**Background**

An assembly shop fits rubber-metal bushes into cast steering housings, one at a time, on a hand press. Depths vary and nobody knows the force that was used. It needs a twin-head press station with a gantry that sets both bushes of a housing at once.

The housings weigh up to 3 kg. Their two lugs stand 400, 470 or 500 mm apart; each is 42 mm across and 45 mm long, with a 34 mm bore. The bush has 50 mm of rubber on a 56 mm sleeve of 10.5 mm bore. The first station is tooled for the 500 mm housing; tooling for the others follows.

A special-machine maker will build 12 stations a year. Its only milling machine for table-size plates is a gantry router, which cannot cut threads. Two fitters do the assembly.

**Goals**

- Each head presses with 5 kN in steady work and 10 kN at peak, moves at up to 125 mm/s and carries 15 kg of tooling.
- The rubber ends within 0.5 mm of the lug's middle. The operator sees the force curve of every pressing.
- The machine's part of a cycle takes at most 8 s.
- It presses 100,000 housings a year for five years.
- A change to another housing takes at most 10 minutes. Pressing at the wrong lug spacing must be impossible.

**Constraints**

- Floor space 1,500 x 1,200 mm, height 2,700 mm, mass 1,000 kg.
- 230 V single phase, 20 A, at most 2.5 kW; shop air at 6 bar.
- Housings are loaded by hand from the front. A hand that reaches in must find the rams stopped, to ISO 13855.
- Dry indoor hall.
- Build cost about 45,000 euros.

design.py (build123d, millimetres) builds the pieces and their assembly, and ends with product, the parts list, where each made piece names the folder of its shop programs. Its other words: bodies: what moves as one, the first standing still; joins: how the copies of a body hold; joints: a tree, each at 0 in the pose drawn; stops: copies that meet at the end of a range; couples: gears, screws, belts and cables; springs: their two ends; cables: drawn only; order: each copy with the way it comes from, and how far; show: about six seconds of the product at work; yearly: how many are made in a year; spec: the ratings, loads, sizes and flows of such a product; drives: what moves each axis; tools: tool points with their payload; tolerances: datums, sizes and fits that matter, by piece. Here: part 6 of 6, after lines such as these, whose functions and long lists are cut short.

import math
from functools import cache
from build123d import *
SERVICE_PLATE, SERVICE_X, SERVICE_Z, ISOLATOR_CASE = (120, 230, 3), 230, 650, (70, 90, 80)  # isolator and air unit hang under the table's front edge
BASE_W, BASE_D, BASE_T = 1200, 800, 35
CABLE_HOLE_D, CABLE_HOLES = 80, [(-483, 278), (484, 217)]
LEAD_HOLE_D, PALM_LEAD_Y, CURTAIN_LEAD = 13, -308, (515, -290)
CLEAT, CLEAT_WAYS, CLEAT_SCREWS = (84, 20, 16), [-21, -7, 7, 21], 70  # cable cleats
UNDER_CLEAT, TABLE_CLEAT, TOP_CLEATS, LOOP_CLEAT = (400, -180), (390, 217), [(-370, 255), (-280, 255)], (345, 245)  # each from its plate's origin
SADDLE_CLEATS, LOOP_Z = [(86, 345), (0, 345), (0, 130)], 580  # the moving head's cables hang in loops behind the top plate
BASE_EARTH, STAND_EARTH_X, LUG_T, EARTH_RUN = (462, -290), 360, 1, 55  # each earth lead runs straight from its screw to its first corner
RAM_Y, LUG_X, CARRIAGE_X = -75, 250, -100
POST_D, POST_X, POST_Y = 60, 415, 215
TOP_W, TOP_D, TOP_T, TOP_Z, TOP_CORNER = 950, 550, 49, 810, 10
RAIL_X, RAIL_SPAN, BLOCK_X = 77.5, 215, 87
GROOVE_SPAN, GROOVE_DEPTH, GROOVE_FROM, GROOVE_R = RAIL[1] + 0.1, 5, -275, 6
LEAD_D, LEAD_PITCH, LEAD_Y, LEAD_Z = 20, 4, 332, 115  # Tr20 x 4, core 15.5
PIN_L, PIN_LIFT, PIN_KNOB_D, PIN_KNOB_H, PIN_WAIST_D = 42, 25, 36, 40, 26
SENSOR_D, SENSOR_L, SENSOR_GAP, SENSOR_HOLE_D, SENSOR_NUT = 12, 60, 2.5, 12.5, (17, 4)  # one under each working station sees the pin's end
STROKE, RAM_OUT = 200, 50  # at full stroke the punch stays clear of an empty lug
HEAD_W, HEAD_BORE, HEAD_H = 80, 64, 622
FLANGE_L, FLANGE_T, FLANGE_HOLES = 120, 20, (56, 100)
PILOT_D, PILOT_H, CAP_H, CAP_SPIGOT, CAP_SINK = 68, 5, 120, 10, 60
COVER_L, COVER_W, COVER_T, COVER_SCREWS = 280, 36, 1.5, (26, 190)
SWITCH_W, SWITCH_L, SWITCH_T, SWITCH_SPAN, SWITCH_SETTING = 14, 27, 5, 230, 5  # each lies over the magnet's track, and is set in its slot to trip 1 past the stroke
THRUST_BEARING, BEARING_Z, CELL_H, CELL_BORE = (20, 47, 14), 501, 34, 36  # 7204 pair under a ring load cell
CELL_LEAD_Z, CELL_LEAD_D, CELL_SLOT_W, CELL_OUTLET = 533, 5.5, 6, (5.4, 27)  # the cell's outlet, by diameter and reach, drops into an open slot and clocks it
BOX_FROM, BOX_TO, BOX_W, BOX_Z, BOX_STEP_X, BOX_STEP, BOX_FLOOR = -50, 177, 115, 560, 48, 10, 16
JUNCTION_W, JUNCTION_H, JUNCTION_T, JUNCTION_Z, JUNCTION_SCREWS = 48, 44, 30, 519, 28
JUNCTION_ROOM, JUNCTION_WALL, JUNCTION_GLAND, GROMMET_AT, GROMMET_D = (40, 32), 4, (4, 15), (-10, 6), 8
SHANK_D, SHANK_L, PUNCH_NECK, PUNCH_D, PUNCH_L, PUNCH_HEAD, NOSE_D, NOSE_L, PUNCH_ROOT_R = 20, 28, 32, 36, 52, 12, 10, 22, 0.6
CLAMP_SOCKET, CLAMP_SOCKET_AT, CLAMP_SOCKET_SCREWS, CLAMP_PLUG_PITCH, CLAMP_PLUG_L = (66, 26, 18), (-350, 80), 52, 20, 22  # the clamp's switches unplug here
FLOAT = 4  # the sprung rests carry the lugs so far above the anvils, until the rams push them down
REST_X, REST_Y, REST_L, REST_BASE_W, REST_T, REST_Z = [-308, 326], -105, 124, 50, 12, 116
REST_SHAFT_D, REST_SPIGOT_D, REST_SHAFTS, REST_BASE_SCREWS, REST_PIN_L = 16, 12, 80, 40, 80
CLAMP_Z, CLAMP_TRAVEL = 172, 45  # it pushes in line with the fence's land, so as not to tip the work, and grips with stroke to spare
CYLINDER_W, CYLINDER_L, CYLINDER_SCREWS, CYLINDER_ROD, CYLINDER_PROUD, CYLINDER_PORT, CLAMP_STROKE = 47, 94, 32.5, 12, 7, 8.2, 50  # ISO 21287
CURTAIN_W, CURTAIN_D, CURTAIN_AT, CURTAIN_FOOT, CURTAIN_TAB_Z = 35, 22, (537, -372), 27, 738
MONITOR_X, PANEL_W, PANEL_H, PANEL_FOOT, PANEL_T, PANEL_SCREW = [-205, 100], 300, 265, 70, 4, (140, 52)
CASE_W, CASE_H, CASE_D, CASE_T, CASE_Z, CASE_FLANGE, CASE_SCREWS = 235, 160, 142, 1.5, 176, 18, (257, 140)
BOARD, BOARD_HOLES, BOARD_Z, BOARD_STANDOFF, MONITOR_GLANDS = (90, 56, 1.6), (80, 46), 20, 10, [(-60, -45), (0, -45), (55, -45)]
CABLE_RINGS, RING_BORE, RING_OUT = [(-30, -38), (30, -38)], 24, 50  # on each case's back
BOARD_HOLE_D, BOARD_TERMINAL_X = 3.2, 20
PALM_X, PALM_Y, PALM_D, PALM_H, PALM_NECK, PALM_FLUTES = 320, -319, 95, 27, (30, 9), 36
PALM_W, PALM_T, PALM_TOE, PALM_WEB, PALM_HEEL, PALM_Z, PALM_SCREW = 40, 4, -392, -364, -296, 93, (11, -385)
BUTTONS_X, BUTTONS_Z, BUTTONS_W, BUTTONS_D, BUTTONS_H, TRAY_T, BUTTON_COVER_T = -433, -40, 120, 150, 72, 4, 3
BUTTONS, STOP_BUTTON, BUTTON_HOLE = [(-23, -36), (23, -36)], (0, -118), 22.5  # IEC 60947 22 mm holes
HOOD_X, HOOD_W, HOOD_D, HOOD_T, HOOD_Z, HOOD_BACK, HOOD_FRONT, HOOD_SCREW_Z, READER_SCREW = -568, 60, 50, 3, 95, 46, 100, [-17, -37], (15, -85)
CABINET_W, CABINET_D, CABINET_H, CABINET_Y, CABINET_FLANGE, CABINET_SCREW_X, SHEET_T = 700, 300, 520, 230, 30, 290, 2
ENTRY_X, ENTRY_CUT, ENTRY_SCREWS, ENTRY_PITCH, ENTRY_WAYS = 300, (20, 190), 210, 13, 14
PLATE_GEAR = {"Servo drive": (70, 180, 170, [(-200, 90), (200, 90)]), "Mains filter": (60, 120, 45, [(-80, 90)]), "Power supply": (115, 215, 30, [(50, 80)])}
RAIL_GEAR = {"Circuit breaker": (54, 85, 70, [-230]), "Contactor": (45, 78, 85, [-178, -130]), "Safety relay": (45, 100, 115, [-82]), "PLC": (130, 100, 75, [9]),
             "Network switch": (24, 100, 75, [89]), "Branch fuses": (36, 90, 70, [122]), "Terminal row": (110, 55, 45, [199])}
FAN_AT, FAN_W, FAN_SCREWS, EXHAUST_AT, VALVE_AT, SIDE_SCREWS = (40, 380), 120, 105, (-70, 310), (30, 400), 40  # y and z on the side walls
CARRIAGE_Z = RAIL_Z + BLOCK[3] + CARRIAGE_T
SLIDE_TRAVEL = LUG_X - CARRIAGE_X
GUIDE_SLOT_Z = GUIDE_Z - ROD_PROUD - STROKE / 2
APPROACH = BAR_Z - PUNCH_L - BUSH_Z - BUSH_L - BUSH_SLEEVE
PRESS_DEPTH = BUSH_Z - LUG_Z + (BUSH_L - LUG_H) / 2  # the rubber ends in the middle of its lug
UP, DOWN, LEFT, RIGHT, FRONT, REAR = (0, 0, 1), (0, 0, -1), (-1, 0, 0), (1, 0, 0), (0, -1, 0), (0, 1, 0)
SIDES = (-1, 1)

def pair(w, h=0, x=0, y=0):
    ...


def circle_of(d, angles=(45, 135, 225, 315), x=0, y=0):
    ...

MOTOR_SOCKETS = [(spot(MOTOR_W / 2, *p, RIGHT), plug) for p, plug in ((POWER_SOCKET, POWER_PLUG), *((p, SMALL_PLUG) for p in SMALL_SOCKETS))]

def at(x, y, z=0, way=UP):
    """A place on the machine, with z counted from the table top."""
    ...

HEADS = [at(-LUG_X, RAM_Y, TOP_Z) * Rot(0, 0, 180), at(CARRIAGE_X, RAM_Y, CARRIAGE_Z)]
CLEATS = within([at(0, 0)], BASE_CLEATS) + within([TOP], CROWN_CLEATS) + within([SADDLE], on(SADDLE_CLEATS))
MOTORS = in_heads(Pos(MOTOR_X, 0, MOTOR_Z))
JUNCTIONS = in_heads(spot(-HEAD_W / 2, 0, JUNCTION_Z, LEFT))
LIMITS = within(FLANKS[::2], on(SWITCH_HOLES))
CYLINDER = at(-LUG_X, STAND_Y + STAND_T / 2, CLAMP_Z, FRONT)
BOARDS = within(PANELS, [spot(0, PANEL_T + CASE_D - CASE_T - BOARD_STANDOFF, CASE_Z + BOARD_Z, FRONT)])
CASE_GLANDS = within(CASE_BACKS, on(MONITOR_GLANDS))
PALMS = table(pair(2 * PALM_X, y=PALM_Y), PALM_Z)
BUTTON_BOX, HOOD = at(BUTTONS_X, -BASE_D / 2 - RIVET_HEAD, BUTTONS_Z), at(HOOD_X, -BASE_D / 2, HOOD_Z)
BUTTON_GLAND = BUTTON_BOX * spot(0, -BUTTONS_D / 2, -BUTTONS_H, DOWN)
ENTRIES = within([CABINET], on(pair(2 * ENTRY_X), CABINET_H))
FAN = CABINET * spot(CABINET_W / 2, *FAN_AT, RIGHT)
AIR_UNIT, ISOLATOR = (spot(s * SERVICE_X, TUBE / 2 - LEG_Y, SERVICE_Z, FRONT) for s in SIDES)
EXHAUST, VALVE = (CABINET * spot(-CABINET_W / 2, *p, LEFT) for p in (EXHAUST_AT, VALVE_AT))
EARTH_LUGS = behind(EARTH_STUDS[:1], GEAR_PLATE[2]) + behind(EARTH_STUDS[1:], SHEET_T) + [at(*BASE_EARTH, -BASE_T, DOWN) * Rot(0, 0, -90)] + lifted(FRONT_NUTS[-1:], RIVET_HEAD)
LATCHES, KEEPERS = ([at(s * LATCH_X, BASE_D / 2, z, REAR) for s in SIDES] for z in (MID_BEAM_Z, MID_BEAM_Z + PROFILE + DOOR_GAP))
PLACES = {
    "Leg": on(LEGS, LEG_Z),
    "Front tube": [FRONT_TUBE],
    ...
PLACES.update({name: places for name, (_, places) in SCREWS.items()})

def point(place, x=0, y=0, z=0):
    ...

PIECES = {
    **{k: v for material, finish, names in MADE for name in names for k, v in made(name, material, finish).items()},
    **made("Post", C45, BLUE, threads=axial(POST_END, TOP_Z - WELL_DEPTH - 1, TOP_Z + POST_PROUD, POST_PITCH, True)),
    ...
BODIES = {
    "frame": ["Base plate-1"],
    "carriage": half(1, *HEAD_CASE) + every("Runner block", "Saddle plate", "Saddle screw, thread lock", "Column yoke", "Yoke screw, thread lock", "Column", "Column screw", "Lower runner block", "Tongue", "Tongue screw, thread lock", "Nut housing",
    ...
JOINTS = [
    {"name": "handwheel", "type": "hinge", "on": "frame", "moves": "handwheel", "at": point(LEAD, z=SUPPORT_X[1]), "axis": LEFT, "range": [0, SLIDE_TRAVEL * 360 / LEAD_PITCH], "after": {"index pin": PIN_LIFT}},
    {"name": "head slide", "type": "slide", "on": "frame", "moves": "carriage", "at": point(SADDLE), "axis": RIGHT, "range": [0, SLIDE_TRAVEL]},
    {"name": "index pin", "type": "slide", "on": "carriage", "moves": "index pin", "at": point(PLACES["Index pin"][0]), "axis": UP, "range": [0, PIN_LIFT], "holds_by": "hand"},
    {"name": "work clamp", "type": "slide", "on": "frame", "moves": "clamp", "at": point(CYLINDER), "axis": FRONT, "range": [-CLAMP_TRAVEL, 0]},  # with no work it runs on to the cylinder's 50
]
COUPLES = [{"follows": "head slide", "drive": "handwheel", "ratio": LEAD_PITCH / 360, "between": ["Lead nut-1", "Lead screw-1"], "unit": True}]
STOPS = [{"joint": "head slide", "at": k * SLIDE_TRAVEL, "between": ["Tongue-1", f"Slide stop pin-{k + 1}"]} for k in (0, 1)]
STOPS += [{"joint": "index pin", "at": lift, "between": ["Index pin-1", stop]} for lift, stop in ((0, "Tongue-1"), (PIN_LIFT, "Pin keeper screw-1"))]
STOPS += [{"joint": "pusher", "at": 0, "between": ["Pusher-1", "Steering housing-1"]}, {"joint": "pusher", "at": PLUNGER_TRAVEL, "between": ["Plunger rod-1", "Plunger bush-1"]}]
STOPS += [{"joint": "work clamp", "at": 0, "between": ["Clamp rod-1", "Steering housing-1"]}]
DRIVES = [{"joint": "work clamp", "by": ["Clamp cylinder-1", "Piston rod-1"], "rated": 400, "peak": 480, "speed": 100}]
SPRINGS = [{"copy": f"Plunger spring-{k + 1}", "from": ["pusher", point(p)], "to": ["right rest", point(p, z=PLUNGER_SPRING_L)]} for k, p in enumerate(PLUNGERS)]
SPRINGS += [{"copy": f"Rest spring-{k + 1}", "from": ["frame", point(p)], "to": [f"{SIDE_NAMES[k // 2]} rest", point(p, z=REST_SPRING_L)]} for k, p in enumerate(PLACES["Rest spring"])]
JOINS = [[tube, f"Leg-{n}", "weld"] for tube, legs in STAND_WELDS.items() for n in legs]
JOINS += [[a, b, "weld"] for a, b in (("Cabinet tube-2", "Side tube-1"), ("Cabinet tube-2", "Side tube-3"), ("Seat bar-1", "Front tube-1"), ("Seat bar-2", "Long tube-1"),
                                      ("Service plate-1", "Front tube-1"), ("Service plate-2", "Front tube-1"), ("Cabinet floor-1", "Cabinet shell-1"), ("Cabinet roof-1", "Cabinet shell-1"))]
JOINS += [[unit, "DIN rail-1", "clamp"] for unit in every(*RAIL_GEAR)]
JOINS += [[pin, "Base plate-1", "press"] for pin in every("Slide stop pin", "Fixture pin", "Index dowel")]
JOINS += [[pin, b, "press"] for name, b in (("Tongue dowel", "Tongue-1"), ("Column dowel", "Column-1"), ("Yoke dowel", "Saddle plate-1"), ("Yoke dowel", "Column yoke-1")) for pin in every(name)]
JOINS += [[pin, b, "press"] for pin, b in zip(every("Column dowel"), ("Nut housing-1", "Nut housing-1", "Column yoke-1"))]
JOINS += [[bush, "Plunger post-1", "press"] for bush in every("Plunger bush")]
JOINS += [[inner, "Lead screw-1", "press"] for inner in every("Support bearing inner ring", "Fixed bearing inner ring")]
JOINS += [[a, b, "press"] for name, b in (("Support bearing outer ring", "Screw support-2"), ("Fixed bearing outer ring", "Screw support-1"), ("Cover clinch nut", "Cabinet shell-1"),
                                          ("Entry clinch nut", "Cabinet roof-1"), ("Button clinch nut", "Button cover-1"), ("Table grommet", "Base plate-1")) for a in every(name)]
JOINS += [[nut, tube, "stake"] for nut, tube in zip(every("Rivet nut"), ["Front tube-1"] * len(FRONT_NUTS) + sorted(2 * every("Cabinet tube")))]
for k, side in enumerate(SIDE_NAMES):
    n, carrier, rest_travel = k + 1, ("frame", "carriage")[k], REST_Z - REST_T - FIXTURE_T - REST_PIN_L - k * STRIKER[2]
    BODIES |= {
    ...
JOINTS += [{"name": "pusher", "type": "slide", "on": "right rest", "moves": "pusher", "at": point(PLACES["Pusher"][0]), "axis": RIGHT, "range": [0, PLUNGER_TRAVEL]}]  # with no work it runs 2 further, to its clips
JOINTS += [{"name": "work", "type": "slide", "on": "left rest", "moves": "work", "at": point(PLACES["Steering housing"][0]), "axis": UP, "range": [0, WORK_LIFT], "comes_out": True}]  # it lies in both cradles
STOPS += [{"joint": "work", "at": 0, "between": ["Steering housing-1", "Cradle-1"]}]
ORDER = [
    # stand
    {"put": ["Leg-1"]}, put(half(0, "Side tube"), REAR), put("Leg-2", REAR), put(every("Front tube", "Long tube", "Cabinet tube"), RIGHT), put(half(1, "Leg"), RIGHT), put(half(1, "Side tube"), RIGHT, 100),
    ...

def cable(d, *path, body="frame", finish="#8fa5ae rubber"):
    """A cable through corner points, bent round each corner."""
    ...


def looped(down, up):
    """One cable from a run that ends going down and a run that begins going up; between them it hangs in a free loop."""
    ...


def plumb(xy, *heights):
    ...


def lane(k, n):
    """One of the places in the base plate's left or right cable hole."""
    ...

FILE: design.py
def through_cleat(n, way, before, after):
    """Two points on the line of one way of a cleat, so far before and after it along its y."""
    return [point(CLEATS[n], CLEAT_WAYS[way], y, CLEAT[2] / 2) for y in (before, after)]


def under_table(k, way, n):
    return [*through_cleat(k, way, 55, -55), *into_cabinet(k, n)]


def entry_way(k, n):
    return point(ENTRIES[k], y=(n - (ENTRY_WAYS - 1) / 2) * ENTRY_PITCH)


def into_cabinet(k, n, socket=None):
    """From under the table through way n of a cable entry: ways 0 to 2 to that side's drive, the others to a unit's socket or to the terminal row."""
    entry = entry_way(k, n)
    if n < 3:
        x, _, z = point(PLACES["Servo drive"][1 - k], -SIDES[k] * PLATE_GEAR["Servo drive"][0] / 2, 40 - 30 * n)
        return [*plumb(entry, UNDER_Z), (entry[0], entry[1], z), (x, entry[1], z)]
    end = socket or unit_front("Terminal row", 8 * (n - 8), 8 * SIDES[k])
    x, y = entry[0] - SIDES[k] * 42, max(entry[1], CABINET_Y - 8, end[1] + 40)  # beside the drive, and in front of the safety relay
    return [*plumb(entry, UNDER_Z), (entry[0], entry[1], entry[2] - 60), (x, y, entry[2] - 160), (x, y, end[2]), (end[0], y, end[2]), end]


def unit_front(name, x=0, y=0, n=0):
    if name in RAIL_GEAR:
        return point(PLACES[name][n], x, y, RAIL_GEAR[name][2])
    return point(PLACES[name][n], x, y - PLATE_GEAR[name][1] / 4, PLATE_GEAR[name][2] + 10)


def link(d, a, b, n):
    """A lead between the fronts of two units on the gear plate."""
    y = WIRING_Y + 5 * (n % 6)
    return cable(d, a, (a[0], y, a[2]), (b[0], y, b[2]), b)


def motor_cables(k):
    runs = []
    for n, ((socket, (_, reach, drop)), d) in enumerate(zip(MOTOR_SOCKETS, (9, 5, 6))):
        cleat = through_cleat(6, 3 - n, -120, 65) if k else through_cleat(3, n, -60, lane(k, n)[1] - point(CLEATS[3])[1])
        start, x = point(MOTORS[k] * socket, 0, -drop, reach), cleat[0][0]
        way = [start, (start[0], start[1], start[2] - 4 * d), (start[0], RAM_Y + 100, start[2] - 4 * d - 70), (x, RAM_Y + 120, start[2] - 4 * d - 100), *cleat]
        if k:  # the loop hangs between the carriage's cleat and the one under the top plate, far above the lead screw
            high, low = through_cleat(5, 3 - n, -65, 65), through_cleat(2, 2 - n, 55, TABLE_CLEAT[0] - CABLE_HOLES[k][0])
            runs.append(looped(cable(d, *way, *plumb(cleat[1], LOOP_Z), body="carriage"),
                               cable(d, *plumb(high[0], LOOP_Z), *high, *plumb(high[1], 640), *plumb(low[0], 200), *low, *plumb(low[1], UNDER_Z), *into_cabinet(k, n))))
        else:  # over the top plate's rear edge
            runs.append(cable(d, *way, *plumb(cleat[1], 170 - 16 * n), *plumb(lane(k, n), 90 - 16 * n, UNDER_Z), *into_cabinet(k, n)))
    return runs


def from_monitor(gland, n):
    """Out of a monitor's gland, as the nth of five cables through the rings, past the fixed head, and through a cleat to the top plate's rear."""
    (out, rise), beside = circle_of(14, [72 * n])[0], -LUG_X - HEAD_W / 2 - 20 - 8 * n
    ring_point, (x, _, z) = point(PLACES["Cable ring"][0], 0, rise, RING_OUT + out), point(gland)
    cleat = through_cleat(4 - n // 4, 3 - n % 4, -115, lane(0, 3)[1] - point(CLEATS[4])[1])
    return [(x, ring_point[1], z), *[ring_point] * (x > ring_point[0]), (beside, *ring_point[1:]), *plumb((beside, RAM_Y + 70), TOP_Z + 30), *cleat]


def sensor_cables(k):
    body, box = ("frame", "carriage")[k], JUNCTIONS[k]
    cell_gland, network_gland, drive_gland = CASE_GLANDS[3 * k:3 * k + 3]
    down, inlet = point(PLACES["Junction gland"][k]), point(cell_gland, z=75)
    from_box = [point(box, 4, -7, 6), point(box, 4, -12, JUNCTION_T / 2)]
    from_board = lambda x, gland: [point(BOARDS[k], x, -BOARD[1] / 2, 6), point(BOARDS[k], x, -55, 6), point(BOARDS[k], x, -65, 60), point(gland, z=-70)]
    to_table = lambda way, n: [*way, *plumb(way[-1], 110 + 5 * n), *plumb(lane(0, n), 40, UNDER_Z)]
    if k:  # over the saddle, and by a loop to the top plate
        saddle, crown = [through_cleat(8, 0, -55, 0)[0], through_cleat(7, 0, 0, 65)[1]], from_monitor(cell_gland, 0)[::-1]
        signal = looped(cable(5, *from_box, *plumb(down, CARRIAGE_Z + 260), *plumb((down[0], saddle[0][1]), CARRIAGE_Z + 160), *plumb(saddle[0], CARRIAGE_Z + 80), *saddle, *plumb(saddle[1], LOOP_Z), body=body),
                        cable(5, *plumb(crown[0], LOOP_Z), *crown, *from_board(BOARD_TERMINAL_X, cell_gland)[::-1]))
    else:
        signal = cable(5, *from_box, (down[0], down[1], inlet[2]), (down[0], inlet[1], inlet[2]), inlet, *from_board(BOARD_TERMINAL_X, cell_gland)[::-1])
    return [
        cable(2, point(HEADS[k], -CELL_OUTLET[1], 0, CELL_LEAD_Z), point(box, 0, CELL_LEAD_Z - JUNCTION_Z, 21), point(box, 0, -5, 21), point(box, 0, -5, SWITCH_T), body=body),
        *[cable(1.4, *[point(switch, u + COVER_SCREWS[0] / 2, SWITCH_L / 2 + y, 2.5) for y in (0, 15)], *[point(switch, u - 11, y, z + v) for y in passing], point(box, x + u, -70, z + v),
                point(box, x + u, -12, z + v), point(box, u - 7, -7, 3 + v), body=body)
          for v, switch, passing in zip((0.8, -0.8), LIMITS[2 * k:2 * k + 2], ((65, SWITCH_SPAN + 30), ())) for u in (-0.8, 0.8) for x, z in [GROMMET_AT]],
        signal,
        cable(5, *from_board(-BOARD_TERMINAL_X, drive_gland), *to_table(from_monitor(drive_gland, 3 - k), 6 + 4 * k), *into_cabinet(0, 11 + k, unit_front("Servo drive", 20, 8, 1 - k))),
        cable(6, point(network_gland, z=45 - PANEL_T - CASE_D), *to_table(from_monitor(network_gland, 4 - 3 * k), 3 + k), *into_cabinet(0, 3 + k, unit_front("Network switch", 0, 14 + 14 * k))),
    ]


def guard_cables(k):
    s, palm, latch = SIDES[k], point(PALMS[k], 0, PALM_LEAD_Y - PALM_Y, -PALM_T - 45), point(LATCHES[k], 0, -13, 6)
    curtain, hole = point(at(s * CURTAIN_AT[0], CURTAIN_AT[1] + CURTAIN_D / 2, 60)), (s * CURTAIN_LEAD[0], CURTAIN_LEAD[1])
    return [
        cable(5, palm, *plumb(palm, UNDER_Z), *under_table(k, 3 - 3 * k, 7)),
        cable(5, curtain, *plumb((curtain[0], hole[1] + 50), 60), *plumb((hole[0] - s * 20, hole[1] + 50), 60), *plumb(hole, 60, UNDER_Z), *under_table(k, 3 * k, 8)),
        cable(5, latch, *plumb(latch, -155), *plumb((latch[0], CABINET_Y + ENTRY_PITCH * k), -155), *into_cabinet(1, 5 + k)),
    ]


def air_hose(n):
    start, end = point(PLACES["Throttle"][n], z=26), point(VALVE, 12 - 24 * n, 31, 11)
    return cable(6, start, *plumb(start, 310), *plumb(lane(0, 7 + n), 310, UNDER_Z), *plumb(end, UNDER_Z), end, finish="blue plastic")


def reed_lead(s):
    """From the cylinder's rear or front switch to its plug beside the fixture."""
    start, plug = point(CYLINDER, -CYLINDER_W / 2 - 2, 0, (s * CLAMP_STROKE - CYLINDER_L) / 2), point(PLACES["Clamp plug"][(s + 1) // 2], z=CLAMP_PLUG_L)
    return cable(4, start, (plug[0], *start[1:]), (*plug[:2], start[2]), plug)


def twin(s, path):
    """The way of one of two leads that run side by side, through one twin grommet."""
    *way, turn, end = path
    return [*[(x, y - 2 * s, z) for x, y, z in way], (turn[0] - 2 * s, turn[1] - 2 * s, turn[2]), (end[0] - 2 * s, *end[1:])]


def fan_lead(n):
    start, end = point(FAN, 40 + 4 * n, -52, -27), unit_front("Terminal row", 44 + 6 * n)
    return cable(2, start, point(FAN, 40 + 4 * n, -52, -80), (end[0], start[1], start[2] - 100), (end[0], start[1], end[2]), end, finish=("red rubber", "black rubber")[n])


def earth_lead(n, *way):
    return cable(4, point(EARTH_LUGS[n], 26.5, 0, 3.5), point(EARTH_LUGS[n], EARTH_RUN, 0, 3.5), *way, finish="#9acd32 rubber")


def to_earth_tier(x):
    end = unit_front("Terminal row", x, -10)
    return [(end[0], WIRING_Y, end[2]), end]


UNDER_Z, WIRING_Y = -85, CABINET_Y + 100
READER_LEAD, COIL_LEAD = point(HOOD, 0, 4 - HOOD_D, -HOOD_FRONT - 78), point(VALVE, 52, 14, 15)
CLAMP_LEAD = point(PLACES["Clamp socket"][0], 0, CLAMP_SOCKET[1] / 2, CLAMP_SOCKET[2] / 2)
AIR_INLET, AIR_OUTLET, EXHAUST_INLET, EXHAUST_LEAD = point(AIR_UNIT, 44, 0, 27), point(AIR_UNIT, -44, 0, 27), point(EXHAUST, 44, 0, 27), point(EXHAUST, 15, 58, 27)
MAINS_WAY, BREAKER_FEED = entry_way(1, ENTRY_WAYS - 1), unit_front("Circuit breaker", -10)
MAINS_IN, (MAINS_OUT, EARTH_OUT) = point(ISOLATOR, 0, -ISOLATOR_CASE[1] / 2, -50), (point(ISOLATOR, x, 20, -SERVICE_PLATE[2] - ISOLATOR_CASE[2]) for x in (0, 20))
CABINET_LINKS = [
    (7, unit_front("Circuit breaker", 15), unit_front("Mains filter", -12)), (7, unit_front("Mains filter", 12), unit_front("Contactor", -10)), (7, unit_front("Contactor", 0, -8), unit_front("Contactor", 0, -8, 1)),
    (7, unit_front("Contactor", -10, 8, 1), unit_front("Servo drive", -15)), (7, unit_front("Contactor", 10, 8, 1), unit_front("Servo drive", -15, 0, 1)), (6, unit_front("Mains filter"), unit_front("Power supply", -30)),
    (5, unit_front("Power supply", 30), unit_front("Branch fuses", 0, 20)), (6, unit_front("Branch fuses", 0, -20), unit_front("Terminal row", -50)),
    (5, unit_front("Terminal row", -20), unit_front("PLC", 50)), (5, unit_front("Terminal row", 20), unit_front("Safety relay", 15)),
    (4, unit_front("Safety relay", -15, -20), unit_front("Contactor", 15, -18)), (4, unit_front("Safety relay", 5, -20), unit_front("Contactor", 15, -18, 1)),
    *[(4, unit_front("Safety relay", 20 * n - 10, 20), unit_front("Servo drive", 0, 0, n)) for n in (0, 1)], *[(5, unit_front("PLC", 40 * n - 40, 20), unit_front("Servo drive", 15, 0, n)) for n in (0, 1)],
    *[(5, unit_front("Branch fuses", 20 * n - 10), unit_front("Servo drive", 8, -8, n)) for n in (0, 1)],
    (5, unit_front("Branch fuses", -10, -10), unit_front("Network switch", 0, -28)), (5, unit_front("Network switch"), unit_front("PLC", 30, -20)), (5, unit_front("PLC", -50, -20), unit_front("Safety relay", -15)),
]

# Supply rails
#   230 V AC, 20 A: mains cord, isolator, breaker, filter; on through two contactors in series to both servo drives, and direct to the 24 V supply.
#   Earth: the cord's core passes the isolator to the gear plate's stud. Cabinet, cover, base plate and stand each have a 4 mm2 lead from the terminal row's earth tier to a bare spot; the motors are earthed through their cables.
#   24 V DC, 8.8 A, 6.1 A used, through four 3 A fuses: one to each drive, 1.4 A for its logic, brake and amplifier board; one to the network switch and its two displays, 1.4 A;
#     one to the terminal row: PLC 0.4 A, safety relay and contactors 0.5 A, curtain, reader, sensors, valves and fan 1 A.
#   10 V DC, 15 mA: from each amplifier board to its load cell.      Air, 5 bar: shop hose, service unit, safety exhaust valve, 5/2 valve, two throttles, clamp cylinder.
# Each motor: 4 x 1.5 mm2 (15 A peak) from its drive, 2 x 0.75 mm2 from the drive's brake output, and a shielded encoder cable, each with a keyed elbow plug.
# Each load cell and its head's two limit switches: junction box, one shielded cable to the monitor's amplifier board, and one from there to that head's drive, whose own analogue and limit inputs stop the ram.
# Each display: one cable to the network switch; it draws the force curve that the PLC reads from the drive.
# Stop button, door switches and light curtain: two channels each through the terminal row to the safety relay, which has three pairs of outputs and reads back contactors and exhaust valve.
#   Curtain: the drives brake (safe stop 1), lose their torque after 60 ms, and the brakes close; the exhaust valve vents the clamp. The contactors stay closed, so loading leaves the drives on the mains.
#   Stop button or a door: the same, and both contactors open until the reset button is pressed.
# Palm buttons (a stroke on each says that its side is loaded), start and reset buttons outside the beams, reed switches, code reader, 5/2 valve and fan: through the terminal row to the PLC.
# Station sensors: likewise; the right ram is released only while the index pin stands in the hole that the fixture's recipe names.
#   The three behind the fixture look for its tag: both rams stay locked unless the recipe's sensor, and no other, sees one.
CABLES = [
    *[run for k in (0, 1) for run in motor_cables(k) + sensor_cables(k) + guard_cables(k)],
    *[link(*lead, n) for n, lead in enumerate(CABINET_LINKS)],
    air_hose(0), air_hose(1),
    cable(6, (AIR_INLET[0] + 50, BASE_D / 2 + 20, 3), *[point(AIR_UNIT, 94, y, z) for y, z in ((3 - SERVICE_Z, -50), (-200, -50), (-110, 27), (0, 27))], AIR_INLET, finish="blue plastic"),
    cable(6, AIR_OUTLET, (EXHAUST_INLET[0], *AIR_OUTLET[1:]), point(EXHAUST, 120, 0, 27), EXHAUST_INLET, finish="blue plastic"),
    cable(6, point(EXHAUST, -44, 0, 27), point(VALVE, 0, EXHAUST_AT[1] - VALVE_AT[1], 11), point(VALVE, 0, -31, 11), finish="blue plastic"),
    cable(6, EXHAUST_LEAD, *plumb(EXHAUST_LEAD, UNDER_Z), *into_cabinet(0, 13, unit_front("Terminal row", -32, 8))),
    *[cable(4, point(sensor, z=-SENSOR_L), *plumb(point(sensor), UNDER_Z), *twin(SIDES[n // 3], into_cabinet(1, 10 + n % 3))) for n, sensor in enumerate(PLACES["Station sensor"])],
    *[reed_lead(s) for s in SIDES],
    cable(5, CLAMP_LEAD, (CLAMP_LEAD[0], lane(0, 5)[1], CLAMP_LEAD[2]), *plumb(lane(0, 5), CLAMP_SOCKET[2] / 2, UNDER_Z), *into_cabinet(0, 5)),
    cable(4, COIL_LEAD, *plumb(COIL_LEAD, UNDER_Z), *into_cabinet(0, 10)),
    cable(5, READER_LEAD, *plumb(READER_LEAD, -170), *plumb((-480, READER_LEAD[1]), -170), *plumb((-480, -290), -170), *under_table(0, 1, 9)),
    cable(6, point(BUTTON_BOX, 0, STOP_BUTTON[1] + 18, -30), point(BUTTON_BOX, 0, -BUTTONS_D / 2, -30), *plumb(point(BUTTON_GLAND), -180), *plumb((BUTTONS_X, -290), -180), *under_table(0, 2, 6)),
    *[cable(2, point(BUTTON_BOX, x, y - 18, z), point(BUTTON_BOX, x / 2, STOP_BUTTON[1] + 18, z)) for x, y in BUTTONS for z in (-20, -36)],
    fan_lead(0), fan_lead(1),
    earth_lead(0, *into_cabinet(1, 4, point(EARTH_LUGS[0], EARTH_RUN, 0, 60))[::-1], *plumb((EARTH_OUT[0], 0), -130), (EARTH_OUT[0], EARTH_OUT[1] + 80, EARTH_OUT[2]), EARTH_OUT),
    earth_lead(1, *to_earth_tier(50)), earth_lead(2, *to_earth_tier(40)), earth_lead(3, *under_table(1, 2, 9)), earth_lead(4, point(EARTH_LUGS[4], EARTH_RUN, 0, 40), *under_table(1, 1, 3)),
    cable(9, (MAINS_IN[0], BASE_D / 2 + 20, 5), (*MAINS_IN[:2], 5), MAINS_IN, finish="black rubber"),
    cable(9, MAINS_OUT, (MAINS_OUT[0], MAINS_OUT[1] + 80, MAINS_OUT[2]), *plumb((MAINS_OUT[0], 0), -130), *plumb((MAINS_OUT[0], MAINS_WAY[1]), -130), *plumb(MAINS_WAY, -130),
          (*MAINS_WAY[:2], BREAKER_FEED[2]), (BREAKER_FEED[0], MAINS_WAY[1], BREAKER_FEED[2]), BREAKER_FEED, finish="black rubber"),
]

LANDED = APPROACH + FLOAT
PRESSED = LANDED + PRESS_DEPTH
product = {
    "name": "Twin-head servo press station with post gantry",
    "yearly": 12,
    "pieces": PIECES,
    "bodies": BODIES,
    "joins": JOINS,
    "joints": JOINTS,
    "stops": STOPS,
    "couples": COUPLES,
    "springs": SPRINGS,
    "drives": DRIVES,
    "tools": [{"on": f"Punch-{k + 1}", "at": point(place, z=-PUNCH_L), "payload_kg": 15} for k, place in enumerate(PLACES["Punch"])],
    "tolerances": {
        "Bearing cartridge": {"general": "ISO 2768-fH", "features": [{"at": [0, 0, THRUST_BEARING[2]], "size": "H7", "ra": 0.8}]},
        "Front cap": {"general": "ISO 2768-mK", "features": [{"at": [0, 0, FLANGE_T], "size": "H7", "position": 0.05}]},
        "Rest shaft": {"general": "ISO 2768-mK", "features": [{"at": [REST_SPIGOT_D / 2, 0, REST_T / 2], "size": "js6"}]},
        "Rest base": {"general": "ISO 2768-mK", "features": [{"at": [x, y, REST_T / 2], "size": "H6"} for x, y in pair(0, REST_SHAFTS)]},
        "Ram housing": {"general": "ISO 2768-mK", "datums": [[HEAD_W / 2 - 3, 0, CAP_H], [0, 0, GUIDE_SLOT_Z]],
                        "features": [{"at": [0, 0, GUIDE_SLOT_Z], "size": "H7", "ra": 0.8}, {"at": [HEAD_W / 2 - 3, 0, BOX_Z], "place": 0.05}]},
        "Top plate": {"general": "ISO 2768-mK", "datums": [[0, POST_Y, -TOP_T]],
                      "features": [{"at": [0, POST_Y, 0], "place": 0.05}] + [{"at": [x, y, -GROOVE_DEPTH], "place": 0.02} for x, y in pair(0, RAIL_SPAN)]},
        "together": [["Column", "Nut housing"], ["Column", "Column yoke"], ["Saddle plate", "Column yoke"], ["Tongue", "Nut housing"], ["Base plate", "Index plate"]],
    },
    "cables": CABLES,
    "order": ORDER,
    "show": [
        {"move": {"left ram": -RAM_OUT, "right ram": -RAM_OUT, "work clamp": -CLAMP_TRAVEL, "index pin": PIN_LIFT}, "seconds": 0.6},
        {"move": {"handwheel": SLIDE_TRAVEL * 360 / LEAD_PITCH}, "seconds": 2},
        {"move": {"index pin": 0}, "seconds": 0.3},
        {"move": {"left ram": APPROACH, "right ram": APPROACH}, "seconds": 1.3},
        {"move": {"left ram": LANDED, "right ram": LANDED, "left rest": FLOAT, "right rest": FLOAT, "work clamp": 0}, "seconds": 0.6},
        {"move": {"left ram": PRESSED, "right ram": PRESSED, "left bush": PRESS_DEPTH, "right bush": PRESS_DEPTH}, "seconds": 1.2},
        {"move": {"left ram": -RAM_OUT, "right ram": -RAM_OUT, "left rest": 0, "right rest": 0, "work clamp": -CLAMP_TRAVEL}, "seconds": 1.7},
    ],
    "spec": {"grams": 850000, "volts": 230, "watts": 2500, "loads": [{"on": f"Anvil-{n}", "newtons": 10000, "way": DOWN} for n in (1, 2)] + [{"on": f"Punch-{n}", "newtons": 10000, "way": UP} for n in (1, 2)],
             "flows": [{"of": "air", "bar": 6, "in": point(p, z=25), "out": point(p, z=-5), "bore": 3} for p in PLACES["Throttle"]]},
}
